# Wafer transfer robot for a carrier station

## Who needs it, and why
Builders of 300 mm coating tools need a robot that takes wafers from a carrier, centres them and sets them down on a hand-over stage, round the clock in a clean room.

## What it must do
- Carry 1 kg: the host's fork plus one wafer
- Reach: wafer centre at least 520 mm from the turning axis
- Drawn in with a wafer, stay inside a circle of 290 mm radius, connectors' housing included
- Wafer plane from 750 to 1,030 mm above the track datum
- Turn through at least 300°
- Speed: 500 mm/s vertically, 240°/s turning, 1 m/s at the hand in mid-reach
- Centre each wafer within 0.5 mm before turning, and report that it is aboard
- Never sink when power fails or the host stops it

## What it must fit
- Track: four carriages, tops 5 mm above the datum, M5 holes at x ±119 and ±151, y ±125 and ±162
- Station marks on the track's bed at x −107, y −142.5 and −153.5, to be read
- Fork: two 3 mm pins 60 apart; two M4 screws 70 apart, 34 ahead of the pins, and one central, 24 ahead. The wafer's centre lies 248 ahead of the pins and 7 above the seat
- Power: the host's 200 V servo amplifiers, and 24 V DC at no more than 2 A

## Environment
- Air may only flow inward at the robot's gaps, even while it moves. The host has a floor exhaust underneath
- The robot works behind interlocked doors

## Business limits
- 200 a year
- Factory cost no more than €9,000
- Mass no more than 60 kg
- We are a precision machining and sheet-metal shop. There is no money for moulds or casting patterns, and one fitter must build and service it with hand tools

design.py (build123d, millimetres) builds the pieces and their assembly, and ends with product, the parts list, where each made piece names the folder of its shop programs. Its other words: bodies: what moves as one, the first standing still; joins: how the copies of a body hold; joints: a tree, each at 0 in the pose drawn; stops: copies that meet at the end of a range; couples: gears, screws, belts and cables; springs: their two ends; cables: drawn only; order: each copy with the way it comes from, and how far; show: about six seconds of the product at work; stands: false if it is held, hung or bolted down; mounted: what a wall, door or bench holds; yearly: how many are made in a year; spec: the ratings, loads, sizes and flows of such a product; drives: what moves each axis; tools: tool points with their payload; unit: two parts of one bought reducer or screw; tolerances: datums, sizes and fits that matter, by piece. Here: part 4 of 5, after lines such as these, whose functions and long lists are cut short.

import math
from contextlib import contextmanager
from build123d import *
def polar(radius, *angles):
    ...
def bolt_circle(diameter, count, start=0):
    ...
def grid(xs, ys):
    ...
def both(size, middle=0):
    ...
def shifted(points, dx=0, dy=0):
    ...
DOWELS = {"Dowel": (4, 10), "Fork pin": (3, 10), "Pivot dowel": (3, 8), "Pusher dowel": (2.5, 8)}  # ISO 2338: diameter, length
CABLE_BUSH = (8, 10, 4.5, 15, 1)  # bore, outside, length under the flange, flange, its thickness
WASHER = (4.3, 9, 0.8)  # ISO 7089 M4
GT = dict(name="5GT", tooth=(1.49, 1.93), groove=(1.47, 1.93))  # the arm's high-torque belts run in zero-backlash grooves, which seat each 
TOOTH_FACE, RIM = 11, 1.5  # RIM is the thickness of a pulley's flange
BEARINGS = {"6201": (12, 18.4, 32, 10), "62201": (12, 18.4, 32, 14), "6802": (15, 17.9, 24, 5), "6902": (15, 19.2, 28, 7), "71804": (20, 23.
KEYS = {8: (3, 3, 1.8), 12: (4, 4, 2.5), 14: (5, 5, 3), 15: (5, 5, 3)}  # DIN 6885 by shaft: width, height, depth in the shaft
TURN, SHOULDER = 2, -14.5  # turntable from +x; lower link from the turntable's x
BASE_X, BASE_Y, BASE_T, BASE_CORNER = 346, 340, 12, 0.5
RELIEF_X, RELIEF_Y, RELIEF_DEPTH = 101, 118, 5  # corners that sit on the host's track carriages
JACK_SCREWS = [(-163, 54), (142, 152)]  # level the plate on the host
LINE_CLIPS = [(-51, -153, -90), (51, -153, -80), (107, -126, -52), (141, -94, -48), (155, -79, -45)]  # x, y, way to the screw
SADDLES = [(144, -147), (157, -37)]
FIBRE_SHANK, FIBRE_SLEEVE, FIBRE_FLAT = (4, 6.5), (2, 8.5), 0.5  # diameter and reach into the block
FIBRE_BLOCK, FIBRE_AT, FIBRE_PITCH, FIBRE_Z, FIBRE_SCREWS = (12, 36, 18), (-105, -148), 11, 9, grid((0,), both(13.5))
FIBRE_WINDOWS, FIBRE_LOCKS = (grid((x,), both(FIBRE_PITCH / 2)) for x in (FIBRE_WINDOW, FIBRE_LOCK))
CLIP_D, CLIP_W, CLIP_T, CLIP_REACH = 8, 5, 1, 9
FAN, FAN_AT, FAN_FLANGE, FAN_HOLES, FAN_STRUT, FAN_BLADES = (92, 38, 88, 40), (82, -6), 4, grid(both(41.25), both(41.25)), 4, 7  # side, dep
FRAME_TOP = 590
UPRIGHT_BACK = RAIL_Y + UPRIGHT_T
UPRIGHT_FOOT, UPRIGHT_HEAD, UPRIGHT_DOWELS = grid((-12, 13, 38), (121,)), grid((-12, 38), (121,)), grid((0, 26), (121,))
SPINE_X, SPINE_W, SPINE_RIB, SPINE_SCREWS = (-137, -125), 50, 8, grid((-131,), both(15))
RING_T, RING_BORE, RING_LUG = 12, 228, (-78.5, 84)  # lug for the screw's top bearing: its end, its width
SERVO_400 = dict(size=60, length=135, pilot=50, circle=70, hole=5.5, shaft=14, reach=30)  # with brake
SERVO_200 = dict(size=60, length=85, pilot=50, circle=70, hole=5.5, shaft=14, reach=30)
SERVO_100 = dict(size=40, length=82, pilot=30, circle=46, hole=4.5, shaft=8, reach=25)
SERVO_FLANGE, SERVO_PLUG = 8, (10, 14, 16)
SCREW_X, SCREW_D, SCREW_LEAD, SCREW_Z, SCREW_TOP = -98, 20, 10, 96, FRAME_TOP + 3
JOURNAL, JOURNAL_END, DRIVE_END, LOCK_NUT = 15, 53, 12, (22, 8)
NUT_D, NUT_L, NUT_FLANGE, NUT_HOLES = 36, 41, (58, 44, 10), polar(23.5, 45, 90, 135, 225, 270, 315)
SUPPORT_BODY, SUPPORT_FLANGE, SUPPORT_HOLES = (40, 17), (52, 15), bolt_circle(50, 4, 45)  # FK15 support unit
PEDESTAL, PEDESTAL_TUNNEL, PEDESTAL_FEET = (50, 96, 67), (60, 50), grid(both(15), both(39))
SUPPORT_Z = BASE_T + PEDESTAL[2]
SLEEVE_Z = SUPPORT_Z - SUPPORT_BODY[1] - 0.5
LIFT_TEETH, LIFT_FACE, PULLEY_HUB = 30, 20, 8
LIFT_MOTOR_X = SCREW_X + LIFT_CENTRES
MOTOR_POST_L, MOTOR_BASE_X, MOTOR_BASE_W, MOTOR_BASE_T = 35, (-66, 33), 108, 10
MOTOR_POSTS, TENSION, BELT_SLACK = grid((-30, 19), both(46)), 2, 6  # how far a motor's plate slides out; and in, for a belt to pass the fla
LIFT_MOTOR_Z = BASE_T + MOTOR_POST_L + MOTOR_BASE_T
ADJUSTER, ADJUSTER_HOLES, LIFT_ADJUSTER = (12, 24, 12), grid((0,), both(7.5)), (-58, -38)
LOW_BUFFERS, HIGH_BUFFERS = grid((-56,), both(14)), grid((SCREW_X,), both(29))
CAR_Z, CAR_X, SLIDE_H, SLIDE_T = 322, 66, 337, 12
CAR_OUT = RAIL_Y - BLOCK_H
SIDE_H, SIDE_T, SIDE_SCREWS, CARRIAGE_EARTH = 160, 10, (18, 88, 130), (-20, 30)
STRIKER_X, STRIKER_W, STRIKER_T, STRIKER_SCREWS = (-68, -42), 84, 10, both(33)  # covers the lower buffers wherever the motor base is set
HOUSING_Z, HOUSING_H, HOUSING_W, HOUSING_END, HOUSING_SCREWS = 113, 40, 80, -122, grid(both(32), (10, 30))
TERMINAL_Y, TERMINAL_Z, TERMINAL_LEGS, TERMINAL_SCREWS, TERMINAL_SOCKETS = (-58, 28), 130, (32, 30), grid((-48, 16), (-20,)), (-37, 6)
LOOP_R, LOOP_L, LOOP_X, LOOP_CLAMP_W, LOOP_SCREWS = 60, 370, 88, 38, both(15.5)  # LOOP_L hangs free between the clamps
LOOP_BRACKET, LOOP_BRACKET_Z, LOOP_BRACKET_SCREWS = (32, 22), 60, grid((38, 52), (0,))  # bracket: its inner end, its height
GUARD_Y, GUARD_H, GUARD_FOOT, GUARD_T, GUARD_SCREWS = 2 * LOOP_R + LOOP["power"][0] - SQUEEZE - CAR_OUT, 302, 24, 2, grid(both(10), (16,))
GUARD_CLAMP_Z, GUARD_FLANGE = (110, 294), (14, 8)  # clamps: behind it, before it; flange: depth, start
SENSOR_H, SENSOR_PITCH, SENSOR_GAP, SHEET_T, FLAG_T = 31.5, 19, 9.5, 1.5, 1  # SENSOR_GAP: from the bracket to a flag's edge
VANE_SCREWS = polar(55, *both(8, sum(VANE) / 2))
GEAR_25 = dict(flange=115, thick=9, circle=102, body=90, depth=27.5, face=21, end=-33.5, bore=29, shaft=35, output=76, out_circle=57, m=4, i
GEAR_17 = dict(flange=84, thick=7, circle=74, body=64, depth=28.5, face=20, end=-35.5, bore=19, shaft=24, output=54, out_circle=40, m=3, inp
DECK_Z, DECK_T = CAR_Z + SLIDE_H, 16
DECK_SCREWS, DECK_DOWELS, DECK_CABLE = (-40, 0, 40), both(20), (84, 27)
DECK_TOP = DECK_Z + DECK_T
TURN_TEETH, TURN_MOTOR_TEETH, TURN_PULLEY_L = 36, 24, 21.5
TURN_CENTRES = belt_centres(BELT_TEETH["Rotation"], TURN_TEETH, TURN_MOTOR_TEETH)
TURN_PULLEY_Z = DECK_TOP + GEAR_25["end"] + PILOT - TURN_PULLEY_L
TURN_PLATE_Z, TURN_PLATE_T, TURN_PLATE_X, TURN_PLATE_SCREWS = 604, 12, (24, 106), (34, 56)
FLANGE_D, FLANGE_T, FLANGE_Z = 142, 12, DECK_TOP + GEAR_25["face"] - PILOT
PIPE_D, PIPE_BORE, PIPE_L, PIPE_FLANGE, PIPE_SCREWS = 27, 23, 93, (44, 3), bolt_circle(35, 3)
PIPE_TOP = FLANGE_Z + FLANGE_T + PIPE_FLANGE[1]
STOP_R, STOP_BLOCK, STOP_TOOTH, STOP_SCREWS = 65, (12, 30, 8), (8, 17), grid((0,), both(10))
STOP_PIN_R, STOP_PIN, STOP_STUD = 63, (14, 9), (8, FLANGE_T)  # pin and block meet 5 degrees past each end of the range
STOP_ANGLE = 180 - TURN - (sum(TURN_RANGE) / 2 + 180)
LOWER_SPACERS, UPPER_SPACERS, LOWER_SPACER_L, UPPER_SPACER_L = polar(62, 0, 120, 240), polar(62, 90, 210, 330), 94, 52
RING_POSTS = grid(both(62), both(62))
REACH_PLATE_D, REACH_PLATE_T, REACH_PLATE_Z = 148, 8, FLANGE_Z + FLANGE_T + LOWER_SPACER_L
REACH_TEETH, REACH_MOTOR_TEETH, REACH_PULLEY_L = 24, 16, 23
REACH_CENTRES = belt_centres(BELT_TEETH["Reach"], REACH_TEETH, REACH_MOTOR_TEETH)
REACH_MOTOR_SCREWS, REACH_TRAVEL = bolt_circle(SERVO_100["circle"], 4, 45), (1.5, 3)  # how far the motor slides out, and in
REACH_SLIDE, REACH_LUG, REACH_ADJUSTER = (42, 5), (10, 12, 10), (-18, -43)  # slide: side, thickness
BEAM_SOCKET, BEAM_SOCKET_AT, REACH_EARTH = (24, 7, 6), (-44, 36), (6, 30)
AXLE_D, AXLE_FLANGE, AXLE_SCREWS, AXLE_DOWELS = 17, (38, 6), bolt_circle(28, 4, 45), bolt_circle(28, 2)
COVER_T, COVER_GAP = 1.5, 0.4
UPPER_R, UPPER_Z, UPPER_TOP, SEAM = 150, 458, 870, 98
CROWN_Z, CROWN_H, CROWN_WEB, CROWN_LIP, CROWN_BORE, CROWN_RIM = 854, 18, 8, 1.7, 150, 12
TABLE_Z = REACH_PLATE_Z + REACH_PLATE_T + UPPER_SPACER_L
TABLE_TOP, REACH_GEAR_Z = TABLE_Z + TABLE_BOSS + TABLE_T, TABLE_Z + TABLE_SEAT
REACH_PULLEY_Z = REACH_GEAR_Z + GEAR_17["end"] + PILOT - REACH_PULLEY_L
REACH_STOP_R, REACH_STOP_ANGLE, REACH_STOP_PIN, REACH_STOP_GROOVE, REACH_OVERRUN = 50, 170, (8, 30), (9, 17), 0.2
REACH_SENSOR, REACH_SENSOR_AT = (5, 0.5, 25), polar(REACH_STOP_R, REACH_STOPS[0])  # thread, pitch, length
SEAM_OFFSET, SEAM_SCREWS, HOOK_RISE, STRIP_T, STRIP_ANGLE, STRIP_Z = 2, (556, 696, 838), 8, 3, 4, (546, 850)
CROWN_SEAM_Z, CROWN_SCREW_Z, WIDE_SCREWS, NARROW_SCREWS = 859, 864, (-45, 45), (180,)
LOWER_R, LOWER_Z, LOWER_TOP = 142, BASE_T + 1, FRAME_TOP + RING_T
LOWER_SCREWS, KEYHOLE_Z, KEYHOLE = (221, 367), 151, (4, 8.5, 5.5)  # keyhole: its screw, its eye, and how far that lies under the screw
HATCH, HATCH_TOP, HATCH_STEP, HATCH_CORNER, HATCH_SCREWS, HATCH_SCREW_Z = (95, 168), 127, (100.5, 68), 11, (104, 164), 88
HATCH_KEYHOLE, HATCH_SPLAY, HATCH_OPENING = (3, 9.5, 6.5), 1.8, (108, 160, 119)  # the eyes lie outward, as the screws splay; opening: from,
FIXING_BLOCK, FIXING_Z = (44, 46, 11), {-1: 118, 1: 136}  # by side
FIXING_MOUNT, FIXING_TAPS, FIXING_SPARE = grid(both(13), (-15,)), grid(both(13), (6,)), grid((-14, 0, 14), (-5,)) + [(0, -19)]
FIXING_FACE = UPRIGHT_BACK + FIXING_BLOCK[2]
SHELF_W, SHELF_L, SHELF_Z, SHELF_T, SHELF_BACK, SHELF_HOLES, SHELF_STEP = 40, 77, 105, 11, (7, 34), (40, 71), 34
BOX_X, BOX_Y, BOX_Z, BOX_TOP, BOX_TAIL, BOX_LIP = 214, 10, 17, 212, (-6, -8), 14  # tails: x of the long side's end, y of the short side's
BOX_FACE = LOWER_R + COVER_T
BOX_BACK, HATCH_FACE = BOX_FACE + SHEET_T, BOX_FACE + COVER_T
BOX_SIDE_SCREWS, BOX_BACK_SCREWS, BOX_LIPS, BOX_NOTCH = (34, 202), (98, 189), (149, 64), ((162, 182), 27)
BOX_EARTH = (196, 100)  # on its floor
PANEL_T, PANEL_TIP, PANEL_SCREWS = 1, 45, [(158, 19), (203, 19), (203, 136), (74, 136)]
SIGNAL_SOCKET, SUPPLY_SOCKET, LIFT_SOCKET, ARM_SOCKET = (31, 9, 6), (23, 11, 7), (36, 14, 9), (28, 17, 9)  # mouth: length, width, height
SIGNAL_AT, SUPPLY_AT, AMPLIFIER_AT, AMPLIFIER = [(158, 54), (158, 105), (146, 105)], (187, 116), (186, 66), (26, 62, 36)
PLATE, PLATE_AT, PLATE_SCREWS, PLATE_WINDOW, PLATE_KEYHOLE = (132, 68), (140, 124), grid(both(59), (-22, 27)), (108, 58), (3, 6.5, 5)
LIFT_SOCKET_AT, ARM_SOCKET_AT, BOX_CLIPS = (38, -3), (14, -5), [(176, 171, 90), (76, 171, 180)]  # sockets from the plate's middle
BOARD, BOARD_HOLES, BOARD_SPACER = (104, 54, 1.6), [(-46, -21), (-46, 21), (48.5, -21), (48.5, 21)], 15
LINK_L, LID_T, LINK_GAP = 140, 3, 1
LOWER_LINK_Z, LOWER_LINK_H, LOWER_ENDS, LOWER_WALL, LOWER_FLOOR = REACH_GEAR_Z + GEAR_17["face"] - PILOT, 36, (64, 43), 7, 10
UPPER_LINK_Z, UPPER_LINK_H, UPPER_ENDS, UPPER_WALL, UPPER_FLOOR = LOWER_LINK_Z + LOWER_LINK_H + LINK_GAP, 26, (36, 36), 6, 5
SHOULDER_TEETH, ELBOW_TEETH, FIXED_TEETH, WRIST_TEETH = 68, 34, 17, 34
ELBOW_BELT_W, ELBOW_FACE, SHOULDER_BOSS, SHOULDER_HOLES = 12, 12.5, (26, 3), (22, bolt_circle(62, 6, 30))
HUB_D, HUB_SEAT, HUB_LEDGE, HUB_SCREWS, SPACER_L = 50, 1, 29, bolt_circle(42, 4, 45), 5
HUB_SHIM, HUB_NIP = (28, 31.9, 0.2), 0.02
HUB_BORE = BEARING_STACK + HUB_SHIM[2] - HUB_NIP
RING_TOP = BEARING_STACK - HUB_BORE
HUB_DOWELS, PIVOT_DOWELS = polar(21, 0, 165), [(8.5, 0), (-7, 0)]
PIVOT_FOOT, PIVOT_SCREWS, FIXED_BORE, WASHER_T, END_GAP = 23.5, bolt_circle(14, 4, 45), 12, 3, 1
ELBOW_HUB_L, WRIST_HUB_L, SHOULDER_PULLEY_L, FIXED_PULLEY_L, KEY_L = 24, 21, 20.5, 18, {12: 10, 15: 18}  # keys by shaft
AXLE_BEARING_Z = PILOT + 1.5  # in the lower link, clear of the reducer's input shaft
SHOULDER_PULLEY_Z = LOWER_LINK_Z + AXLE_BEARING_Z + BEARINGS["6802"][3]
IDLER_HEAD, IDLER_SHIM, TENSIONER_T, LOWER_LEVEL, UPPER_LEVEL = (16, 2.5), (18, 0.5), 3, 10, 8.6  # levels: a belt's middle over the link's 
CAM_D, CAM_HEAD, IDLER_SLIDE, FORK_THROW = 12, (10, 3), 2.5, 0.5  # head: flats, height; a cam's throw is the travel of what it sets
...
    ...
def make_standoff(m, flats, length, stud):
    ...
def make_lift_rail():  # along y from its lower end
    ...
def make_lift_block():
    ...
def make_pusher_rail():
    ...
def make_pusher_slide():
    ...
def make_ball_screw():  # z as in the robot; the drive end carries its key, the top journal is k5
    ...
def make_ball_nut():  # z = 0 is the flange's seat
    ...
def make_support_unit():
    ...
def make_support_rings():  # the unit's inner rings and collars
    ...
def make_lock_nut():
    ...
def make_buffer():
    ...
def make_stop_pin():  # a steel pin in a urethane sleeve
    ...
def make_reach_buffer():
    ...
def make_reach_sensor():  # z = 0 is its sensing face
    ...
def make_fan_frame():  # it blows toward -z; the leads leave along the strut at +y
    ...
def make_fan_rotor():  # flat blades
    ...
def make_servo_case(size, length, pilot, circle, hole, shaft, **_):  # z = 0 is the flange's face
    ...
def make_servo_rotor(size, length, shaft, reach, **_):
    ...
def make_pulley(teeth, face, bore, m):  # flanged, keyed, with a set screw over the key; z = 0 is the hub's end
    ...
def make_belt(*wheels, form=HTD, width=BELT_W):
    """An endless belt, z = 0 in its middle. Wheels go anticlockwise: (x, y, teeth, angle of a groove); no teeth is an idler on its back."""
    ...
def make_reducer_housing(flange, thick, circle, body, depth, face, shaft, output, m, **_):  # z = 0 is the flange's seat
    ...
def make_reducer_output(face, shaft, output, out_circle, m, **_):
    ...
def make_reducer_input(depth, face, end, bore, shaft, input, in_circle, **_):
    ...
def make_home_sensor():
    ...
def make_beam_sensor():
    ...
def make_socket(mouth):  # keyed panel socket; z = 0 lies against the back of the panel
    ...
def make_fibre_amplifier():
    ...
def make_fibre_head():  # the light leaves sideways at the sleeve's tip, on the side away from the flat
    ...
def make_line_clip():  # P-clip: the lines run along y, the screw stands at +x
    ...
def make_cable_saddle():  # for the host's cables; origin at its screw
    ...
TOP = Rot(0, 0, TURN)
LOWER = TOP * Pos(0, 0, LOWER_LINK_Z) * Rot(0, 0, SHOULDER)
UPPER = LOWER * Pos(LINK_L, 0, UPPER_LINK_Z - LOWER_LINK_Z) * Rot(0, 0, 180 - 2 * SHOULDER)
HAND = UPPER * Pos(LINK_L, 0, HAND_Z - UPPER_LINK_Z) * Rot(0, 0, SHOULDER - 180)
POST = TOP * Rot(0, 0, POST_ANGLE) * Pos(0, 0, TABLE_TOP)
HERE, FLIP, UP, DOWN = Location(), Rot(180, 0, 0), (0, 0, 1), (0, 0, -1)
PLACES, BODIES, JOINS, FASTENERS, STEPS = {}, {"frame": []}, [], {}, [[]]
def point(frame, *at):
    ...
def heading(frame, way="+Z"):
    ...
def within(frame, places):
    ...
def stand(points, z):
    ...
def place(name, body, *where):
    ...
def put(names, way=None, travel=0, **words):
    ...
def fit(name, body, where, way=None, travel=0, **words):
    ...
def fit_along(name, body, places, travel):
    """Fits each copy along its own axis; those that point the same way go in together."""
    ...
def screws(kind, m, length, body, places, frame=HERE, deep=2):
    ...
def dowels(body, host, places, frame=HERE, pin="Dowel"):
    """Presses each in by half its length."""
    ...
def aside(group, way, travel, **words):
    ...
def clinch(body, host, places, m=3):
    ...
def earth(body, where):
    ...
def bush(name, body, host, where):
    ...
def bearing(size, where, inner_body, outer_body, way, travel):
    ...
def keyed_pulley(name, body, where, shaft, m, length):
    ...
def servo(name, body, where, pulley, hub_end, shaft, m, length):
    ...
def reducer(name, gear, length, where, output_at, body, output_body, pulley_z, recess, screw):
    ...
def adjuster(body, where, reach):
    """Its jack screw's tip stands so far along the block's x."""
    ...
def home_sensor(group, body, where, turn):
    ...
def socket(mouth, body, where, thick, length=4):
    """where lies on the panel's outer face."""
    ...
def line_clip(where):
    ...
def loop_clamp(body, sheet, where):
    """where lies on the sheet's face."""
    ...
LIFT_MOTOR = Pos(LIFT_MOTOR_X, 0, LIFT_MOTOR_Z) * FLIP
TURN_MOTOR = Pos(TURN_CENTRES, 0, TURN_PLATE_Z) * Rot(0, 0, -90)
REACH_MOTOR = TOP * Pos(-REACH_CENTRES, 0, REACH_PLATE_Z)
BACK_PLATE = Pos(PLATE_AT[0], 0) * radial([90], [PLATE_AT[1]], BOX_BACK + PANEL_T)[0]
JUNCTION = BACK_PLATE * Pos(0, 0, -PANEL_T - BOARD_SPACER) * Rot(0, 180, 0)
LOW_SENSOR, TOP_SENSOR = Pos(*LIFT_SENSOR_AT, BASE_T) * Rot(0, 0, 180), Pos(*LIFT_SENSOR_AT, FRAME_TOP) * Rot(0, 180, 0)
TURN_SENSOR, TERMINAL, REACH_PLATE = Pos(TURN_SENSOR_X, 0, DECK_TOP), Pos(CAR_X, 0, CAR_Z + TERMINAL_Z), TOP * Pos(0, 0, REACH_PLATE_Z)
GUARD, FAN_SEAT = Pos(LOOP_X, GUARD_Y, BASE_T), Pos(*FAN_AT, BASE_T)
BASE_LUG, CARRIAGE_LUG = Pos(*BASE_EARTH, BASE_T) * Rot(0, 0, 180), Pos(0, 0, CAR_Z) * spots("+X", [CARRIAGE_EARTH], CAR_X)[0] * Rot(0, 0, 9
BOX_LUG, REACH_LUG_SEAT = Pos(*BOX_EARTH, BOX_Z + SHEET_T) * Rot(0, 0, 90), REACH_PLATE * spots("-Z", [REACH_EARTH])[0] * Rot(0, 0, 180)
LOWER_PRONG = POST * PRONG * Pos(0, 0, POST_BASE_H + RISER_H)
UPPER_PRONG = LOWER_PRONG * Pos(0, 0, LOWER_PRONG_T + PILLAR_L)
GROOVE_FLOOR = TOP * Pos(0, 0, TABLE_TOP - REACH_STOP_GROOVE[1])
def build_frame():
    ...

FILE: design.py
def build_lift():
    axis, nut_z = Pos(SCREW_X, 0), CAR_Z + HOUSING_Z
    with aside("lift screw unit", WAYS["-X"], 120):
        fit("Screw pedestal", "frame", axis * Pos(0, 0, BASE_T))
        put(place("Support unit", "frame", axis * Pos(0, 0, SUPPORT_Z)) + place("Support rings", "lift screw", axis * Pos(0, 0, SUPPORT_Z)), UP, 30)
        screws("Cap", 5, 20, "frame", spots("+Z", SUPPORT_HOLES, SUPPORT_Z + SUPPORT_FLANGE[1] - 5), axis)
        with aside("ball screw", UP, 90):  # its top bearing is pressed on with the drive end on the anvil
            put(place("Ball screw", "lift screw", axis) + place("Ball nut", "carriage", axis * Pos(0, 0, nut_z)))
            JOINS.append([bearing("6902", axis * Pos(0, 0, SCREW_TOP), "lift screw", "frame", UP, 20)[0], "Ball screw-1", "press"])
        fit("Lock nut", "lift screw", axis * Pos(0, 0, SLEEVE_Z - LOCK_NUT[1]), DOWN, 60)
        keyed_pulley("Screw pulley", "lift screw", axis * Pos(0, 0, JOURNAL_END) * FLIP, DRIVE_END, 5, 8)
        fit("Nut housing", "carriage", axis * Pos(0, 0, nut_z), UP, 170)
        screws("Cap", 6, 20, "carriage", spots("-Z", NUT_HOLES, nut_z - NUT_FLANGE[2]), axis)
        fit("Side plate", "carriage", Pos(-CAR_X, 0, CAR_Z), WAYS["+X"], 20)
        screws("Cap", 6, 20, "carriage", spots("+X", shifted(HOUSING_SCREWS, 0, nut_z), SIDE_T - CAR_X))
        fit("Striker plate", "carriage", Pos(0, 0, CAR_Z), WAYS["+X"], 30)
        screws("Cap", 5, 16, "carriage", spots("-Z", grid((SIDE_T / 2 - CAR_X,), STRIKER_SCREWS), CAR_Z + 5.5))
    screws("Cap", 6, 16, "frame", spots("-Z", PEDESTAL_FEET, 6.5), axis)
    with aside("lift motor base", WAYS["+X"], 260):
        fit("Motor base", "frame", Pos(0, 0, BASE_T + MOTOR_POST_L))
        fit("Motor post", "frame", stand(MOTOR_POSTS, BASE_T), DOWN, 10)
        screws("Cap", 5, 20, "frame", spots("+Z", MOTOR_POSTS, LIFT_MOTOR_Z))
        adjuster("frame", Pos(*LIFT_ADJUSTER, LIFT_MOTOR_Z) * Rot(0, 0, 180), LIFT_ADJUSTER[0] - SCREW_X - PEDESTAL[0] / 2)
        fit("Buffer", "frame", stand(LOW_BUFFERS, LIFT_MOTOR_Z), UP, 15)
        with aside("lift motor", UP, 50):
            servo("Lift", "frame", LIFT_MOTOR, "Lift motor pulley", LIFT_MOTOR_Z - JOURNAL_END, SERVO_400["shaft"], 5, 6)
        screws("Cap", 5, 16, "frame", spots("-Z", SERVO_HOLES, -SERVO_FLANGE), LIFT_MOTOR)
    screws("Cap", 5, 16, "frame", spots("-Z", MOTOR_POSTS, 5.5))
    for z in both(LIFT_FACE / 4, JOURNAL_END - PULLEY_HUB - RIM - LIFT_FACE / 2):
        fit("Lift belt", "frame", Pos(0, 0, z), in_place="wound")
    put(place("Fan", "frame", FAN_SEAT) + place("Fan rotor", "fan", FAN_SEAT), WAYS["+X"], 140)
    screws("Cap", 4, 45, "frame", spots("+Z", FAN_HOLES, FAN[1]), FAN_SEAT)
    with aside("harness side plate", WAYS["+X"], 130):
        fit("Side plate", "carriage", Pos(CAR_X - SIDE_T, 0, CAR_Z))
        earth("carriage", CARRIAGE_LUG)
        with aside("terminal", WAYS["+X"], 20):
            fit("Terminal bracket", "carriage", TERMINAL)
            for spot, mouth in terminal_sockets():
                socket(mouth, "carriage", TERMINAL * spot, SHEET_T)
        screws("Cap", 3, 8, "carriage", spots("+X", TERMINAL_SCREWS, SHEET_T), TERMINAL)
    for way, y in (("+Y", CAR_OUT), ("-Y", -CAR_OUT)):
        screws("Cap", 5, 20, "carriage", spots(way, shifted(grid(both(CAR_X - SIDE_T / 2), SIDE_SCREWS), 0, CAR_Z), y))
    bracket = Pos(0, -CAR_OUT, CAR_Z + LOOP_BRACKET_Z)
    with aside("loop bracket", WAYS["+X"], 80):
        loop_clamp("carriage", *fit("Loop bracket", "carriage", bracket), bracket * spots("+Y", [(LOOP_X, 0)])[0])
    screws("Cap", 4, 10, "carriage", spots("-Y", LOOP_BRACKET_SCREWS, -GUARD_T), bracket)
    fit("Rear upright", "frame", Pos(0, 0, BASE_T), WAYS["-X"], 40)
    screws("Cap", 6, 16, "frame", spots("-Z", SPINE_SCREWS, 6.5))
    with aside("support ring", UP, 120):
        fit("Support ring", "frame", Pos(0, 0, FRAME_TOP))
        fit("Buffer", "frame", spots("-Z", HIGH_BUFFERS, FRAME_TOP), DOWN, 15)
        home_sensor("top sensor", "frame", TOP_SENSOR, 0)
    screws("Cap", 6, 16, "frame", spots("+Z", opposite(UPRIGHT_HEAD) + SPINE_SCREWS, FRAME_TOP + RING_T - 6.5))
    home_sensor("low sensor", "frame", LOW_SENSOR, 0)
    with aside("cable guard", WAYS["+X"], 80):
        (guard,) = fit("Cable guard", "frame", GUARD)
        for way, z, level in zip(("+Y", "-Y"), GUARD_CLAMP_Z, (GUARD_T, 0)):
            loop_clamp("frame", guard, GUARD * spots(way, [(0, z)], level)[0])
    screws("Cap", 4, 10, "frame", spots("+Z", GUARD_SCREWS, GUARD_T), GUARD)


def build_rotation():
    with aside("rotation motor plate", UP, 170):
        fit("Rotation motor plate", "carriage", Pos(0, 0, TURN_PLATE_Z))
        with aside("rotation motor", DOWN, 50):
            servo("Rotation", "carriage", TURN_MOTOR, "Rotation motor pulley", TURN_PULLEY_Z - PULLEY_HUB - RIM - TURN_PLATE_Z, SERVO_200["shaft"], 5, 6)
        screws("Cap", 5, 16, "carriage", spots("-Z", SERVO_HOLES, -SERVO_FLANGE), TURN_MOTOR)
    for way, y in (("+Y", CAR_OUT), ("-Y", -CAR_OUT)):
        screws("Cap", 5, 20, "carriage", spots(way, grid(TURN_PLATE_SCREWS, (CAR_Z + SLIDE_SLOT_Z,)), y))
    dowels("carriage", "Slide plate-1", stand(grid(DECK_DOWELS, (CAR_OUT - SLIDE_T / 2,)), DECK_Z))
    deck = Pos(0, 0, DECK_TOP)
    with aside("rotation unit", UP, 80):
        fit("Rotation base", "carriage", Pos(0, 0, DECK_Z))
        bush("Cable bush", "carriage", "Rotation base-1", Pos(*DECK_CABLE, DECK_TOP))
        reducer("Rotation", GEAR_25, 20, deck, TOP * deck, "carriage", "turntable", TURN_PULLEY_Z - DECK_TOP, 3.5, 20)
        fit("Stopper block", "carriage", Pos(-STOP_R, 0, DECK_TOP), UP, 30)
        screws("Cap", 4, 12, "carriage", spots("+Z", shifted(STOP_SCREWS, -STOP_R), DECK_TOP + STOP_BLOCK[2] - 4.5))
        fit("Ring post", "carriage", stand(RING_POSTS, DECK_TOP), UP, 30)
        screws("Cap", 5, 16, "carriage", spots("-Z", RING_POSTS, DECK_Z + 9))
    screws("Cap", 6, 20, "carriage", spots("+Z", grid(DECK_SCREWS, both(CAR_OUT - SLIDE_T / 2)), DECK_TOP - 6.5))
    fit("Rotation belt", "carriage", Pos(0, 0, TURN_PULLEY_Z + TOOTH_FACE / 2), in_place="wound")
    flange = TOP * Pos(0, 0, FLANGE_Z)
    with aside("rotation flange", UP, 260):
        fit("Rotation flange", "turntable", flange)
        fit("Cable pipe", "turntable", flange * Pos(0, 0, FLANGE_T), UP, PIPE_L)
        screws("Button", 3, 10, "turntable", spots("+Z", PIPE_SCREWS, FLANGE_T + PIPE_FLANGE[1]), flange)
        for end in spots("+Z", [(0, 0)], PIPE_TOP) + spots("-Z", [(0, 0)], PIPE_TOP - PIPE_L):
            bush("Harness bush", "turntable", "Cable pipe-1", TOP * end)
        fit("Stop pin", "turntable", within(flange, spots("-Z", polar(STOP_PIN_R, STOP_ANGLE))), DOWN, 15)
        fit("Rotation flag", "turntable", flange * Pos(0, 0, FLANGE_T), UP, 10)
        screws("Cap", 3, 8, "turntable", spots("+Z", VANE_SCREWS, FLANGE_T + FLAG_T), flange)
        fit("Lower spacer", "turntable", within(flange, stand(LOWER_SPACERS, FLANGE_T)), UP, 20)
        screws("Cap", 5, 16, "turntable", spots("-Z", LOWER_SPACERS, 5.5), flange)
    screws("Cap", 4, 10, "turntable", spots("+Z", bolt_circle(GEAR_25["out_circle"], 12), FLANGE_T - 4.5), flange)
    home_sensor("rotation sensor", "carriage", TURN_SENSOR, 90)


def build_reach_unit():
    """Built on the bench, where its belt is open to the side; it goes down through the top ring."""
    seat, motor_screws = TOP * Pos(0, 0, REACH_GEAR_Z), spots("-Z", REACH_MOTOR_SCREWS, -SERVO_FLANGE)
    with aside("reach unit", UP, 170):
        fit("Reach plate", "turntable", REACH_PLATE)
        dowels("turntable", "Reach plate-1", spots("-Z", AXLE_DOWELS), REACH_PLATE)
        fit("Shoulder axle", "turntable", REACH_PLATE, DOWN, AXLE_TOP + 5)
        screws("Cap", 4, 12, "turntable", spots("-Z", AXLE_SCREWS, -AXLE_FLANGE[1]), REACH_PLATE)
        socket(BEAM_SOCKET, "turntable", REACH_PLATE * Pos(*BEAM_SOCKET_AT, REACH_PLATE_T), REACH_PLATE_T, 10)
        earth("turntable", REACH_LUG_SEAT)
        fit("Reach motor slide", "turntable", REACH_MOTOR * Pos(0, 0, REACH_PLATE_T), UP, 20)
        adjuster("turntable", REACH_PLATE * Pos(*REACH_ADJUSTER, REACH_PLATE_T) * Rot(0, 0, 180), REACH_ADJUSTER[0] + REACH_CENTRES - REACH_SLIDE[0] / 2)
        with aside("reach motor", DOWN, 45):
            servo("Reach", "turntable", REACH_MOTOR, "Reach motor pulley", REACH_PULLEY_Z - PULLEY_HUB - RIM - REACH_PLATE_Z, SERVO_100["shaft"], 3, 3)
        screws("Cap", 4, 20, "turntable", motor_screws[::2], REACH_MOTOR)  # left slack, with the motor slid in
        fit("Upper spacer", "turntable", within(REACH_PLATE, stand(UPPER_SPACERS, REACH_PLATE_T)), UP, 20)
        screws("Cap", 5, 16, "turntable", spots("-Z", UPPER_SPACERS), REACH_PLATE)
        fit("Reach belt", "turntable", TOP * Pos(0, 0, REACH_PULLEY_Z + TOOTH_FACE / 2), in_place="wound")  # round the axle, before the turntable closes it in
        with aside("turntable", UP, 120):
            fit("Turntable", "turntable", TOP * Pos(0, 0, TABLE_Z))
            fit("Reach sensor", "turntable", within(GROOVE_FLOOR, stand(REACH_SENSOR_AT, 0)), DOWN, 15)
            fit("Sensor nut", "turntable", within(TOP, spots("-Z", REACH_SENSOR_AT, TABLE_Z)), DOWN, 25)
            reducer("Reach", GEAR_17, 16, seat, seat * Rot(0, 0, SHOULDER), "turntable", "lower link", REACH_PULLEY_Z - REACH_GEAR_Z, 0, 25)
            dowels("turntable", "Turntable-1", stand(FOOT_DOWELS + turned_by(POST_BASE_DOWELS, POST_ANGLE), TABLE_TOP), TOP)
            JOINS.extend([buffer, "Turntable-1", "glue"] for buffer in fit("Reach buffer", "turntable", within(GROOVE_FLOOR, REACH_BUFFERS), UP, 25))
        screws("Cap", 5, 16, "turntable", spots("+Z", UPPER_SPACERS, TABLE_Z + 8), TOP)
        screws("Cap", 4, 20, "turntable", motor_screws[1::2], REACH_MOTOR)  # the jack screw tightens the belt, then all four lock it
    screws("Cap", 5, 16, "turntable", spots("+Z", LOWER_SPACERS, REACH_PLATE_T), REACH_PLATE, 70)


def build_lower_covers():
    fit("Hatch stud", "frame", [Pos(*at, BASE_T) * Rot(0, 0, angle) for at, angle in zip(STUDS, HATCH_SCREWS)], UP, 20)
    fit("Box stud", "frame", Pos(*STUDS[-1], BASE_T), UP, 20)
    screws("Cap", 5, 16, "frame", spots("-Z", STUDS, 5.5))
    fit_along("Cover standoff", "frame", radial((90, -90), LOWER_SCREWS, UPRIGHT_BACK) + radial([90], BOX_BACK_SCREWS, UPRIGHT_BACK), 15)
    fit("Box side cover", "frame", HERE, WAYS["+X"], 200)
    fit("Hatch side cover", "frame", HERE, WAYS["-X"], 200)
    fit_along("Washer M4", "frame", radial((90, -90), LOWER_SCREWS, BOX_FACE), 10)
    screws("Button", 4, 8, "frame", radial((90, -90), LOWER_SCREWS, BOX_FACE + WASHER[2]))
    screws("Button", 4, 8, "frame", radial([180], (KEYHOLE_Z, *LOWER_SCREWS), BOX_FACE))
    fit("Hatch", "frame", HERE, (*polar(1, sum(HATCH) / 2)[0], 0), 120)
    screws("Button", HATCH_KEYHOLE[0], 8, "frame", radial(HATCH_SCREWS, [HATCH_SCREW_Z], HATCH_FACE))
    for side, z in FIXING_Z.items():
        block = radial([90 * side], [z], UPRIGHT_BACK)[0]
        fit_along("Fixing block", "frame", [block], 20)
        screws("Cap", 4, 12, "frame", spots("+Z", FIXING_MOUNT, FIXING_BLOCK[2] - 6), block)
    fit("Fixing bracket", "frame", Pos(0, -FIXING_FACE, SHELF_Z), WAYS["-Y"], 40)
    screws("Cap", 5, 16, "frame", spots("-Y", shifted(FIXING_TAPS, 0, FIXING_Z[-1]), -FIXING_FACE - SHELF_BACK[0]))


def build_column_top():
    outside = UPPER_R + COVER_T
    wide, narrow = [a for a in SEAM_ANGLES if abs(a) < SEAM], [a for a in SEAM_ANGLES if abs(a) > SEAM]
    with aside("top ring", UP, 480):
        fit("Top ring", "carriage", Pos(0, 0, CROWN_Z))
        fit("Wide upper cover", "carriage", Pos(0, 0, UPPER_Z), DOWN, 30)
        screws("Button", 3, 6, "carriage", radial(WIDE_SCREWS, [CROWN_SCREW_Z], outside) + radial(wide, [CROWN_SEAM_Z], outside))
        for angle in both(SEAM):
            fit("Seam strip", "carriage", Rot(0, 0, angle) * Pos(0, 0, STRIP_Z[0]), (*polar(-1, angle)[0], 0), 20)
        screws("Button", 3, 5, "carriage", radial(wide, SEAM_SCREWS, outside))
    screws("Sunk", 5, 16, "carriage", spots("+Z", RING_POSTS, CROWN_Z + CROWN_H))
    build_reach_unit()
    fit("Narrow upper cover", "carriage", Pos(0, 0, UPPER_Z), WAYS["-X"], 200)
    screws("Button", 3, 6, "carriage", radial(NARROW_SCREWS, [CROWN_SCREW_Z], outside) + radial(narrow, [CROWN_SEAM_Z], outside))
    screws("Button", 3, 5, "carriage", radial(narrow, SEAM_SCREWS, outside))


def fit_cam(name, body, where, thick, throw, length):
    """Drawn at the middle of its travel; where lies on its screw's axis."""
    fit(name, body, where * Pos(throw, 0), UP, 30)
    screws("Cap", 3, length, body, [Pos(0, 0, thick + CAM_HEAD[1])], where)


def idler(name, body, floor, at, cam_at, pin, size):
    """Goes on after its belt, which the cam then tightens."""
    stud, width = floor * Pos(*at, TENSIONER_T), BEARINGS[size][3]
    fit("Idler shim", body, stud, UP, 30)
    bearing(size, stud * Pos(0, 0, IDLER_SHIM[1]), body, name, UP, 30)
    fit(pin, body, stud, UP, 30)
    screws("Sunk", 4, width + 6, body, [Pos(0, 0, IDLER_SHIM[1] + width + IDLER_HEAD[1])], stud)
    fit_cam("Tension cam", body, floor * Pos(cam_at), TENSIONER_T, IDLER_SLIDE, 10)
    IDLERS.append((name, body, point(stud, 0, 0, IDLER_SHIM[1] + width / 2)))


def hub(name, post_body, body, face):
    width, ledge = BEARINGS["71804"][3], face * Pos(0, 0, -HUB_BORE)
    with aside(name.lower(), UP, 60):
        (housing,) = fit(name, body, face)
        lower = bearing("71804", ledge, post_body, body, UP, 25)
        fit("Inner spacer", post_body, ledge * Pos(0, 0, width), UP, 20)
        fit("Outer spacer", body, ledge * Pos(0, 0, width), UP, 20)
        upper = bearing("71804", ledge * Pos(0, 0, width + SPACER_L), post_body, body, UP, 15)
        JOINS.extend([outer, housing, "press"] for _, outer in (lower, upper))
        dowels(body, housing, stand(HUB_DOWELS, 0), face, "Pivot dowel")
    fit("Hub shim", body, face * Pos(0, 0, RING_TOP), UP, 30)


def end_washer(body, where):
    fit("End washer", body, where, UP, 30)
    screws("Sunk", 4, 10, body, [Pos(0, 0, WASHER_T)], where)


def shaft_key(shaft, body, frame, z):
    fit_along(f"Key {KEYS[shaft][0]} mm", body, within(frame, spots("+X", [(0, z)], shaft / 2 - KEYS[shaft][2])), 10)


def close_link(name, frame, ends, wall, height):
    body = f"{name.lower()} link"
    fit(f"{name} lid", body, frame * Pos(0, 0, height - LID_T), UP, 40)
    screws("Sunk", 3, 8, body, spots("+Z", lid_screws(ends, wall), height), frame)


IDLERS = []


def build_arm():
    elbow, wrist = LOWER * Pos(LINK_L, 0, LOWER_FLOOR - HUB_SEAT + ELBOW_FOOT), UPPER * Pos(LINK_L, 0, UPPER_FLOOR - HUB_SEAT + WRIST_FOOT)
    bearing("6802", TOP * Pos(0, 0, LOWER_LINK_Z + AXLE_BEARING_Z), "turntable", "lower link", UP, 35)
    shaft_key(BEARINGS["6802"][0], "turntable", TOP, REACH_PLATE_Z + AXLE_KEY_Z)
    with aside("lower link", UP, 50):
        fit("Lower link", "lower link", LOWER)
        JOINS.append(fit("Reach stop pin", "lower link", LOWER * Pos(*polar(REACH_STOP_R, REACH_STOP_ANGLE)[0], LOWER_FLOOR - REACH_STOP_PIN[1]), DOWN, 15) + ["Lower link-1", "press"])
        with aside("elbow post", UP, 40):
            dowels("lower link", *fit("Elbow post", "lower link", elbow), spots("-Z", PIVOT_DOWELS, -ELBOW_FOOT), elbow, "Pivot dowel")
        screws("Cap", 3, 16, "lower link", spots("-Z", shifted(PIVOT_SCREWS, LINK_L)), LOWER)
        shaft_key(FIXED_BORE, "lower link", elbow, ELBOW_KEY_Z)
    screws("Cap", 3, 8, "lower link", spots("+Z", bolt_circle(GEAR_17["out_circle"], 12), LOWER_FLOOR - 3.5), LOWER)
    pulley = TOP * Pos(0, 0, SHOULDER_PULLEY_Z)
    fit("Shoulder pulley", "turntable", pulley, UP, 40)
    end_washer("turntable", pulley * Pos(0, 0, SHOULDER_PULLEY_L))
    fit("Tensioner", "lower link", LOWER * Pos(0, 0, LOWER_FLOOR), UP, 30)
    fit("Elbow belt", "lower link", LOWER * Pos(0, 0, LOWER_FLOOR + LOWER_LEVEL), in_place="wound")  # each belt lies slack while its hub's flange comes down over it
    hub("Elbow hub", "lower link", "upper link", UPPER * Pos(0, 0, HUB_SEAT))
    idler("elbow idler", "lower link", LOWER * Pos(0, 0, LOWER_FLOOR), LOWER_IDLER, LOWER_CAM, "Elbow idler pin", "62201")
    screws("Cap", 3, 8, "lower link", spots("+Z", LOWER_TENSIONER_SCREWS, LOWER_FLOOR + TENSIONER_T), LOWER)  # lock the belt's tension
    close_link("Lower", LOWER, LOWER_ENDS, LOWER_WALL, LOWER_LINK_H)
    with aside("upper link", UP, 40):
        fit("Upper link", "upper link", UPPER)
        fit("Wrist post", "upper link", wrist, UP, 30)
        screws("Sunk", 3, 10, "upper link", spots("-Z", shifted(PIVOT_SCREWS, LINK_L)), UPPER)
        screws("Sunk", 3, 6, "upper link", spots("-Z", [LINK_PLUG]), UPPER)
        fit("Wrist tensioner", "upper link", UPPER * Pos(0, 0, UPPER_FLOOR), UP, 30)
        screws("Button", 3, 6, "upper link", spots("-Z", UPPER_TENSIONER_SCREWS, UPPER_FLOOR - 3), UPPER)
    screws("Button", 3, 10, "upper link", spots("+Z", HUB_SCREWS, UPPER_FLOOR), UPPER)
    fit("Elbow pulley", "lower link", elbow * Pos(0, 0, RING_TOP), UP, 40)
    end_washer("lower link", elbow * Pos(0, 0, RING_TOP + FIXED_PULLEY_L))
    fit("Wrist belt", "upper link", UPPER * Pos(0, 0, UPPER_FLOOR + UPPER_LEVEL), in_place="wound")
    hub("Wrist hub", "upper link", "hand", HAND * Pos(0, 0, HUB_SEAT))
    end_washer("upper link", wrist * Pos(0, 0, RING_TOP))
    idler("wrist idler", "upper link", UPPER * Pos(0, 0, UPPER_FLOOR), UPPER_IDLER, UPPER_CAM, "Idler pin", "6201")
    close_link("Upper", UPPER, UPPER_ENDS, UPPER_WALL, UPPER_LINK_H)
    with aside("arm end plate", UP, 20):
        dowels("hand", *fit("Arm end plate", "hand", HAND), stand([FORK_PIVOT], HAND_T), HAND, "Pivot dowel")
    screws("Button", 3, 8, "hand", spots("+Z", HUB_SCREWS, HAND_T - 2), HAND)
    with aside("fork base", UP, 20):
        dowels("hand", *fit("Fork base", "hand", HAND * Pos(0, 0, HAND_T)), stand(FORK_PINS, 2 * HAND_T), HAND, "Fork pin")
    fit_cam("Aiming cam", "hand", HAND * Pos(*FORK_CAM, HAND_T), HAND_T, FORK_THROW, 12)
    fit("Fork holder", "hand", HAND * Pos(0, 0, 2 * HAND_T), UP, 20)
    screws("Cap", 4, 14, "hand", spots("+Z", HAND_SCREWS, 3 * HAND_T), HAND)

def build_bridge():
    front, face = heading(TOP, "+Y"), PUSHER_PLATE_Y + PUSHER_PLATE_T
    with aside("bridge column", UP, 30):
        dowels("turntable", *fit("Bridge foot", "turntable", TOP * Pos(0, 0, FOOT_Z)), stand(COLUMN_DOWELS, FOOT_TOP), TOP)
        dowels("turntable", *fit("Bridge column", "turntable", TOP * Pos(0, 0, FOOT_TOP), UP, 20), spots("-Y", BEAM_DOWELS, COLUMN_Y[0]), TOP)
        screws("Cap", 5, 20, "turntable", spots("-Z", COLUMN_SCREWS, FOOT_Z + 5.5), TOP)
    screws("Cap", 4, 14, "turntable", spots("+Z", FOOT_SCREWS, FOOT_TOP), TOP)
    with aside("bridge beam", None, 0, path=[point(TOP, 0, -7, 0), [0, 0, 60]]):
        fit("Bridge beam", "turntable", TOP * Pos(0, 0, BEAM_Z))
        rail, slide = TOP * Pos(GUIDE_X, MINI_RAIL_Y, GUIDE_Z), TOP * Pos(GUIDE_X, MINI_BLOCK_Y, GUIDE_Z)
        fit("Pusher rail", "turntable", rail, UP, 40)
        screws("Cap", 2, 6, "turntable", spots("+Z", MINI_RAIL_HOLES, MINI_RAIL[2] - 2.3), rail)
        fit("Pusher slide", "pusher", slide, front, 40)
        with aside("guide block", UP, 30):
            dowels("pusher", *fit("Guide block", "pusher", slide * Pos(0, 0, MINI_H)), spots("+Y", TONGUE_DOWELS, PUSHER_PLATE_Y), TOP, "Pusher dowel")
        screws("Cap", 2, 6, "pusher", spots("+Z", MINI_HOLES, MINI_H + 4), slide)
        fit("Guide lid", "turntable", TOP * Pos(0, 0, BRIDGE_TOP - SHEET_T), UP, 10)
        screws("Button", 3, 6, "turntable", spots("+Z", GUIDE_LID_SCREWS, BRIDGE_TOP), TOP)
        seat = TOP * spots("+Y", [SPRING_AT], BEAM_Y[1] - SPRING_SEAT)[0]
        fit("Pusher spring", "turntable", seat, front, 20)
        with aside("pushers", front, 30):
            fit("Pusher plate", "pusher", TOP * Pos(0, PUSHER_PLATE_Y, BEAM_Z))
            for side, x in zip(("Left", "Right"), both(LEG_X)):
                holder = TOP * Pos(x, PUSHER_PLATE_Y, BEAM_Z)
                with aside(f"{side.lower()} holder", DOWN, 20):
                    dowels("pusher", *fit("Pusher holder", "pusher", holder), stand(HOLDER_DOWELS, HOLDER[2]) + spots("-Z", PUSHER_DOWELS), holder, "Pusher dowel")
                screws("Button", 3, 10, "pusher", spots("-Z", HOLDER_SCREWS), holder)
                fit(f"{side} pusher", "pusher", holder, DOWN, 20)
                fit("Nut plate", "pusher", holder * Pos(0, 0, -PUSHER_T), DOWN, 10)
                screws("Cap", 3, 14, "pusher", spots("+Z", PUSHER_SCREWS, HOLDER[2]), holder)
        screws("Button", 3, 12, "pusher", spots("+Y", TONGUE_SCREWS, face), TOP)
        fit("Spring shaft", "turntable", seat, front, 30)
    fit_along("Washer M4", "turntable", within(TOP, spots("-Y", BEAM_SCREWS, BEAM_Y[0])), 10)
    screws("Cap", 4, 25, "turntable", spots("-Y", BEAM_SCREWS, BEAM_Y[0] - WASHER[2]), TOP)


def close_prong(under, head, facing):
    eye = under * Pos(*EYE_AT, PRONG_CHANNEL[1] - EYE[2])
    fit(head, "turntable", eye * facing, DOWN, 15)
    screws("Cap", 2, 6, "turntable", spots("-Z", [(EYE_SCREW, 0)]), eye)
    fit("Prong cover", "turntable", under, DOWN, 10)
    screws("Button", 3, 6, "turntable", spots("-Z", PRONG_COVER_SCREWS, -FLAG_T), under)
    fit("Sensor cap", "turntable", under, DOWN, 10)
    screws("Sunk", 3, 10, "turntable", spots("-Z", CAP_SCREWS, -CAP_T), under)


def build_post():
    with aside("sensor post", UP, 30):
        fit("Lower arm", "turntable", POST * Pos(0, 0, POST_BASE_H))
        fit("Cable bush", "turntable", LOWER_PRONG * Pos(0, 0, LOWER_PRONG_T - CABLE_BUSH[4] - 0.1), UP, 10)
        fit("Post", "turntable", LOWER_PRONG * Pos(0, 0, LOWER_PRONG_T), UP, 20)
        screws("Cap", 3, 12, "turntable", spots("-Z", PILLAR_SCREWS[:1], PRONG_CHANNEL[1]), LOWER_PRONG)
        screws("Cap", 3, 18, "turntable", spots("-Z", PILLAR_SCREWS[1:]), LOWER_PRONG)
        close_prong(LOWER_PRONG, "Beam emitter", HERE)
        with aside("upper prong", UP, 20):
            fit("Upper arm", "turntable", UPPER_PRONG)
            close_prong(UPPER_PRONG, "Beam receiver", Pos(0, 0, EYE[2]) * FLIP)
        screws("Cap", 3, 16, "turntable", spots("+Z", PILLAR_SCREWS, UPPER_PRONG_T), UPPER_PRONG)
        fit("Post base", "turntable", POST, DOWN, 20)
        screws("Cap", 4, 20, "turntable", spots("-Z", RISER_SCREWS, 6), POST)
        fit("Duct cover", "turntable", POST, DOWN, 40)
        screws("Cap", 3, 6, "turntable", spots("-Z", DUCT_COVER_SCREWS, -FLAG_T), POST)
        screws("Cap", 4, 8, "turntable", spots("+Z", [POST_BASE_SPARE], POST_BASE_H), POST)
    screws("Cap", 4, 20, "turntable", spots("+Z", POST_BASE_SCREWS, POST_BASE_H - 6), POST)


def build_box():
    earth("frame", BASE_LUG)
    with aside("box cover", WAYS["+X"], 240):
        clinch("frame", *fit("Box cover", "frame", HERE), spots("-Z", PANEL_SCREWS, BOX_TOP - SHEET_T) + spots("-Y", BOX_BACK_NUTS, BOX_FACE))
        clinch("frame", "Box cover-1", spots("-Z", [BOX_EARTH], BOX_Z), 4)
        earth("frame", BOX_LUG)
    screws("Button", 4, 10, "frame", spots("+X", grid((0,), BOX_SIDE_SCREWS), BOX_BACK))
    screws("Button", 4, 8, "frame", spots("+Y", grid((0,), BOX_BACK_SCREWS), BOX_BACK))
    with aside("connector plate", WAYS["+Y"], 50):
        fit("Connector plate", "frame", BACK_PLATE)
        for spot, mouth in plate_sockets():
            socket(mouth, "frame", BACK_PLATE * spot, PANEL_T)
        fit("Board spacer", "frame", within(JUNCTION, stand(BOARD_HOLES, -BOARD_SPACER)), WAYS["-Y"], 20)
        screws("Button", 3, 6, "frame", spots("-Z", BOARD_HOLES, -BOARD_SPACER - PANEL_T), JUNCTION)
        fit("Junction board", "frame", JUNCTION, WAYS["-Y"], 20)
        screws("Button", 3, 6, "frame", spots("+Z", BOARD_HOLES, BOARD[2]), JUNCTION)
    screws("Button", 3, 5, "frame", spots("+Z", PLATE_SCREWS), BACK_PLATE)
    panel = Pos(0, 0, BOX_TOP + PANEL_T)
    with aside("box panel", UP, 60):
        fit("Box panel", "frame", panel)
        for spot, mouth in panel_sockets():
            socket(mouth, "frame", panel * spot, PANEL_T)
        fit("Fibre amplifier", "frame", Pos(*AMPLIFIER_AT, BOX_TOP), DOWN, 20)
        screws("Button", 3, 6, "frame", spots("+Z", shifted(AMPLIFIER_SCREWS, *AMPLIFIER_AT)), panel)
    screws("Button", 3, 5, "frame", spots("+Z", PANEL_SCREWS), panel)
    for x, z, way in BOX_CLIPS:
        line_clip(Pos(x, 0) * radial([90], [z], BOX_BACK)[0] * Rot(0, 0, way) * Pos(-CLIP_REACH, 0))


def dress_base():
    block = Pos(*FIBRE_AT, BASE_T)
    fit("Fibre block", "frame", block, UP, 20)
    screws("Cap", 3, 20, "frame", spots("+Z", FIBRE_SCREWS, FIBRE_BLOCK[2] - 3.5), block)
    fit_along("Fibre head", "frame", within(block, spots("+X", grid(both(FIBRE_PITCH / 2), (FIBRE_Z,)), FIBRE_BLOCK[0] / 2)), 12)
    screws("Cap", 4, 8, "frame", spots("+Z", FIBRE_LOCKS, FIBRE_Z + FIBRE_SHANK[0] / 2 - FIBRE_FLAT + 8), block)
    for x, y, way in LINE_CLIPS:
        line_clip(Pos(x, y, BASE_T) * Rot(0, 0, way))
    fit("Cable saddle", "frame", stand(SADDLES, BASE_T), UP, 20)
    screws("Button", 4, 10, "frame", spots("+Z", SADDLES, BASE_T + 3), deep=20)
    fit("Thin nut M6", "frame", stand(JACK_SCREWS, BASE_T), UP, 10)
    for at, length, underside in zip(JACK_SCREWS, (16, 12), (0, RELIEF_DEPTH)):  # each tip stands level with the plate's underside
        screws("Cap", 6, length, "frame", spots("+Z", [at], underside + length))


for build in (build_frame, build_lift, build_rotation, build_lower_covers, build_column_top, build_arm, build_bridge, build_post, build_box, dress_base):
    build()


def copies(name, piece):
    return [spot * piece for spot in PLACES[name]]


if __name__ == "__main__":
    assembly = Compound(children=[
        *copies("Base plate", make_base_plate()),  # Base plate
        *copies("Rail upright", make_rail_upright()),  # Rail upright
        *copies("Slide plate", make_slide_plate()),  # Slide plate
        *copies("Adjuster block", make_adjuster_block()),  # Adjuster block
        *copies("Lift flag", make_lift_flag()),  # Lift flag
        *copies("Top flag", make_top_flag()),  # Top flag
        *copies("Loop bracket", make_loop_bracket()),  # Loop bracket
        *copies("Coil clamp", make_coil_clamp()),  # Coil clamp
        *copies("Screw pedestal", make_screw_pedestal()),  # Screw pedestal
        *copies("Nut housing", make_nut_housing()),  # Nut housing
        *copies("Side plate", make_side_plate()),  # Side plate
        *copies("Striker plate", make_striker_plate()),  # Striker plate
        *copies("Motor base", make_motor_base()),  # Motor base
        *copies("Motor post", make_motor_post()),  # Motor post
        *copies("Cable clamp", make_cable_clamp()),  # Cable clamp
        *copies("Terminal bracket", make_terminal_bracket()),  # Terminal bracket
        *copies("Rear upright", make_rear_upright()),  # Rear upright
        *copies("Support ring", make_support_ring()),  # Support ring
        *copies("Sensor bracket", make_sensor_bracket()),  # Sensor bracket
        *copies("Cable guard", make_cable_guard()),  # Cable guard
        *copies("Rotation motor plate", make_rotation_motor_plate()),  # Rotation motor plate
        *copies("Rotation base", make_rotation_base()),  # Rotation base
        *copies("Rotation pulley", make_rotation_pulley()),  # Rotation pulley
        *copies("Stopper block", make_stopper_block()),  # Stopper block
        *copies("Ring post", make_ring_post()),  # Ring post
        *copies("Rotation flange", make_rotation_flange()),  # Rotation flange
        *copies("Cable pipe", make_cable_pipe()),  # Cable pipe
        *copies("Rotation flag", make_rotation_flag()),  # Rotation flag
        *copies("Lower spacer", make_lower_spacer()),  # Lower spacer
        *copies("Reach plate", make_reach_plate()),  # Reach plate
        *copies("Reach motor slide", make_reach_motor_slide()),  # Reach motor slide
        *copies("Shoulder axle", make_shoulder_axle()),  # Shoulder axle
        *copies("Upper spacer", make_upper_spacer()),  # Upper spacer
        *copies("Hatch stud", make_hatch_stud()),  # Hatch stud
        *copies("Box stud", make_box_stud()),  # Box stud
        *copies("Box side cover", make_box_side_cover()),  # Box side cover
        *copies("Hatch side cover", make_hatch_side_cover()),  # Hatch side cover
        *copies("Hatch", make_hatch()),  # Hatch
        *copies("Fixing block", make_fixing_block()),  # Fixing block
        *copies("Fixing bracket", make_fixing_bracket()),  # Fixing bracket
        *copies("Top ring", make_top_ring()),  # Top ring
        *copies("Wide upper cover", make_wide_upper_cover()),  # Wide upper cover
        *copies("Seam strip", make_seam_strip()),  # Seam strip
        *copies("Turntable", make_turntable()),  # Turntable
        *copies("Reach pulley", make_reach_pulley()),  # Reach pulley
        *copies("Narrow upper cover", make_narrow_upper_cover()),  # Narrow upper cover
        *copies("Lower link", make_lower_link()),  # Lower link
        *copies("Elbow post", make_elbow_post()),  # Elbow post
        *copies("Tensioner", make_tensioner()),  # Tensioner
        *copies("Wrist tensioner", make_wrist_tensioner()),  # Wrist tensioner
        *copies("Idler pin", make_idler_pin()),  # Idler pin
        *copies("Elbow idler pin", make_elbow_idler_pin()),  # Elbow idler pin
        *copies("Tension cam", make_tension_cam()),  # Tension cam
        *copies("Aiming cam", make_aiming_cam()),  # Aiming cam
        *copies("Shoulder pulley", make_shoulder_pulley()),  # Shoulder pulley
        *copies("End washer", make_end_washer()),  # End washer
        *copies("Elbow hub", make_elbow_hub()),  # Elbow hub
        *copies("Inner spacer", make_inner_spacer()),  # Inner spacer
        *copies("Outer spacer", make_outer_spacer()),  # Outer spacer
        *copies("Lower lid", make_lower_lid()),  # Lower lid
        *copies("Upper link", make_upper_link()),  # Upper link
        *copies("Wrist post", make_wrist_post()),  # Wrist post
        *copies("Elbow pulley", make_elbow_pulley()),  # Elbow pulley
        *copies("Wrist hub", make_wrist_hub()),  # Wrist hub
        *copies("Upper lid", make_upper_lid()),  # Upper lid
        *copies("Arm end plate", make_arm_end_plate()),  # Arm end plate
        *copies("Fork base", make_fork_base()),  # Fork base
        *copies("Fork holder", make_fork_holder()),  # Fork holder
        *copies("Bridge foot", make_bridge_foot()),  # Bridge foot
        *copies("Bridge column", make_bridge_column()),  # Bridge column
        *copies("Bridge beam", make_bridge_beam()),  # Bridge beam
        *copies("Guide block", make_guide_block()),  # Guide block
        *copies("Guide lid", make_guide_lid()),  # Guide lid
        *copies("Pusher spring", make_pusher_spring()),  # Pusher spring
        *copies("Pusher plate", make_pusher_plate()),  # Pusher plate
        *copies("Pusher holder", make_pusher_holder()),  # Pusher holder
        *copies("Nut plate", make_nut_plate()),  # Nut plate
        *copies("Left pusher", make_left_pusher()),  # Left pusher
        *copies("Right pusher", make_right_pusher()),  # Right pusher
        *copies("Lower arm", make_lower_arm()),  # Lower arm
        *copies("Post", make_post()),  # Post
        *copies("Prong cover", make_prong_cover()),  # Prong cover
        *copies("Sensor cap", make_sensor_cap()),  # Sensor cap
        *copies("Upper arm", make_upper_arm()),  # Upper arm
        *copies("Post base", make_post_base()),  # Post base
        *copies("Duct cover", make_duct_cover()),  # Duct cover
        *copies("Box cover", make_box_cover()),  # Box cover
        *copies("Connector plate", make_connector_plate()),  # Connector plate
        *copies("Junction board", make_junction_board()),  # Junction board
        *copies("Box panel", make_box_panel()),  # Box panel
        *copies("Fibre block", make_fibre_block()),  # Fibre block
        *copies("Dowel", make_dowel(*DOWELS["Dowel"])),  # Dowel
        *copies("Pivot dowel", make_dowel(*DOWELS["Pivot dowel"])),  # Pivot dowel
        *copies("Pusher dowel", make_dowel(*DOWELS["Pusher dowel"])),  # Pusher dowel
        *copies("Lift rail", make_lift_rail()),  # Lift rail
        *copies("Lift block", make_lift_block()),  # Lift block
        *copies("Harness bush", make_harness_bush()),  # Harness bush
        *copies("Thin nut M4", make_thin_nut(4)),  # Thin nut M4
        *copies("Support unit", make_support_unit()),  # Support unit
        *copies("Support rings", make_support_rings()),  # Support rings
        *copies("Ball screw", make_ball_screw()),  # Ball screw
        *copies("Ball nut", make_ball_nut()),  # Ball nut
        *copies("Lock nut", make_lock_nut()),  # Lock nut
        *copies("Screw pulley", make_pulley(LIFT_TEETH, LIFT_FACE, DRIVE_END, 5)),  # Screw pulley
        *copies("Buffer", make_buffer()),  # Buffer
        *copies("Fan", make_fan_frame()),  # Fan
        *copies("Fan rotor", make_fan_rotor()),  # Fan rotor
        *copies("Lift motor", make_servo_case(**SERVO_400)),  # Lift motor
        *copies("Lift rotor", make_servo_rotor(**SERVO_400)),  # Lift rotor
        *copies("Lift motor pulley", make_pulley(LIFT_TEETH, LIFT_FACE, SERVO_400["shaft"], 5)),  # Lift motor pulley
        *copies("Lift belt", make_belt((SCREW_X, 0, LIFT_TEETH, 0), (LIFT_MOTOR_X, 0, LIFT_TEETH, 0))),  # Lift belt
        *copies("Earth lug", make_earth_lug()),  # Earth lug
        *copies("Arm socket", make_socket(ARM_SOCKET)),  # Arm socket
        *copies("Signal socket", make_socket(SIGNAL_SOCKET)),  # Signal socket
        *copies("Beam socket", make_socket(BEAM_SOCKET)),  # Beam socket
        *copies("Bearing 6902 inner ring", make_inner_ring("6902")),  # Bearing 6902 inner ring
        *copies("Bearing 6902 outer ring", make_outer_ring("6902")),  # Bearing 6902 outer ring
        *copies("Clinch nut M3", make_clinch_nut(3)),  # Clinch nut M3
        *copies("Clinch nut M4", make_clinch_nut(4)),  # Clinch nut M4
        *copies("Home sensor", make_home_sensor()),  # Home sensor
        *copies("Rotation motor", make_servo_case(**SERVO_200)),  # Rotation motor
        *copies("Rotation rotor", make_servo_rotor(**SERVO_200)),  # Rotation rotor
        *copies("Rotation motor pulley", make_pulley(TURN_MOTOR_TEETH, TOOTH_FACE, SERVO_200["shaft"], 5)),  # Rotation motor pulley
        *copies("Cable bush", make_cable_bush()),  # Cable bush
        *copies("Stop pin", make_stop_pin()),  # Stop pin
        *copies("Rotation reducer", make_reducer_housing(**GEAR_25)),  # Rotation reducer
        *copies("Rotation reducer output", make_reducer_output(**GEAR_25)),  # Rotation reducer output
        *copies("Rotation reducer input", make_reducer_input(**GEAR_25)),  # Rotation reducer input
        *copies("Rotation belt", make_belt((0, 0, TURN_TEETH, 0), (TURN_CENTRES, 0, TURN_MOTOR_TEETH, -90))),  # Rotation belt
        *copies("Reach motor", make_servo_case(**SERVO_100)),  # Reach motor
        *copies("Reach rotor", make_servo_rotor(**SERVO_100)),  # Reach rotor
        *copies("Reach motor pulley", make_pulley(REACH_MOTOR_TEETH, TOOTH_FACE, SERVO_100["shaft"], 3)),  # Reach motor pulley
        *copies("Reach belt", make_belt((0, 0, REACH_TEETH, 0), (-REACH_CENTRES, 0, REACH_MOTOR_TEETH, 0))),  # Reach belt
        *copies("Cover standoff", make_standoff(4, 7, LOWER_R - UPRIGHT_BACK, 8)),  # Cover standoff
        *copies("Washer M4", make_washer(*WASHER)),  # Washer M4
        *copies("Reach reducer", make_reducer_housing(**GEAR_17)),  # Reach reducer
        *copies("Reach reducer output", make_reducer_output(**GEAR_17)),  # Reach reducer output
        *copies("Reach reducer input", make_reducer_input(**GEAR_17)),  # Reach reducer input
        *copies("Bearing 6802 inner ring", make_inner_ring("6802")),  # Bearing 6802 inner ring
        *copies("Bearing 6802 outer ring", make_outer_ring("6802")),  # Bearing 6802 outer ring
        *copies("Key 4 mm", make_key(FIXED_BORE)),  # Key 4 mm
        *copies("Key 5 mm", make_key(BEARINGS["6802"][0])),  # Key 5 mm
        *copies("Bearing 71804 inner ring", make_inner_ring("71804")),  # Bearing 71804 inner ring
        *copies("Bearing 71804 outer ring", make_outer_ring("71804")),  # Bearing 71804 outer ring
        *copies("Bearing 6201 inner ring", make_inner_ring("6201")),  # Bearing 6201 inner ring
        *copies("Bearing 6201 outer ring", make_outer_ring("6201")),  # Bearing 6201 outer ring
        *copies("Bearing 62201 inner ring", make_inner_ring("62201")),  # Bearing 62201 inner ring
        *copies("Bearing 62201 outer ring", make_outer_ring("62201")),  # Bearing 62201 outer ring
        *copies("Hub shim", make_washer(*HUB_SHIM)),  # Hub shim
        *copies("Idler shim", make_washer(BEARINGS["6201"][0], *IDLER_SHIM)),  # Idler shim
        *copies("Reach stop pin", make_dowel(*REACH_STOP_PIN)),  # Reach stop pin
        *copies("Reach buffer", make_reach_buffer()),  # Reach buffer
        *copies("Reach sensor", make_reach_sensor()),  # Reach sensor
        *copies("Sensor nut", make_thin_nut(REACH_SENSOR[0])),  # Sensor nut
        *copies("Elbow belt", make_belt((0, 0, SHOULDER_TEETH, -SHOULDER), (LINK_L, 0, ELBOW_TEETH, 180 - 2 * SHOULDER + ELBOW_CLOCK), (*LOWER_IDLER, 0, 0), form=GT, width=ELBOW_BELT_W)),  # Elbow belt
        *copies("Wrist belt", make_belt((0, 0, FIXED_TEETH, 2 * SHOULDER - 180), (LINK_L, 0, WRIST_TEETH, SHOULDER - 180 + WRIST_CLOCK), (*UPPER_IDLER, 0, 0), form=GT)),  # Wrist belt
        *copies("Fork pin", make_dowel(*DOWELS["Fork pin"])),  # Fork pin
        *copies("Pusher rail", make_pusher_rail()),  # Pusher rail
        *copies("Pusher slide", make_pusher_slide()),  # Pusher slide
        *copies("Spring shaft", make_spring_shaft()),  # Spring shaft
        *copies("Beam emitter", make_beam_sensor()),  # Beam emitter
        *copies("Beam receiver", make_beam_sensor()),  # Beam receiver
        *copies("Lift socket", make_socket(LIFT_SOCKET)),  # Lift socket
        *copies("Board spacer", make_standoff(3, 5.5, BOARD_SPACER, 0)),  # Board spacer
        *copies("Supply socket", make_socket(SUPPLY_SOCKET)),  # Supply socket
        *copies("Fibre amplifier", make_fibre_amplifier()),  # Fibre amplifier
        *copies("Line clip", make_line_clip()),  # Line clip
        *copies("Fibre head", make_fibre_head()),  # Fibre head
        *copies("Cable saddle", make_cable_saddle()),  # Cable saddle
        *copies("Thin nut M6", make_thin_nut(6)),  # Thin nut M6
        *copies("Button screw M3x5", make_button_screw(3, 5)),  # Button screw M3x5
        *copies("Button screw M3x6", make_button_screw(3, 6)),  # Button screw M3x6
        *copies("Button screw M3x8", make_button_screw(3, 8)),  # Button screw M3x8
        *copies("Button screw M3x10", make_button_screw(3, 10)),  # Button screw M3x10
        *copies("Button screw M3x12", make_button_screw(3, 12)),  # Button screw M3x12
        *copies("Button screw M4x8", make_button_screw(4, 8)),  # Button screw M4x8
        *copies("Button screw M4x10", make_button_screw(4, 10)),  # Button screw M4x10
        *copies("Cap screw M2x4", make_cap_screw(2, 4)),  # Cap screw M2x4
        *copies("Cap screw M2x6", make_cap_screw(2, 6)),  # Cap screw M2x6
        *copies("Cap screw M2x10", make_cap_screw(2, 10)),  # Cap screw M2x10
        *copies("Cap screw M3x6", make_cap_screw(3, 6)),  # Cap screw M3x6
        *copies("Cap screw M3x8", make_cap_screw(3, 8)),  # Cap screw M3x8
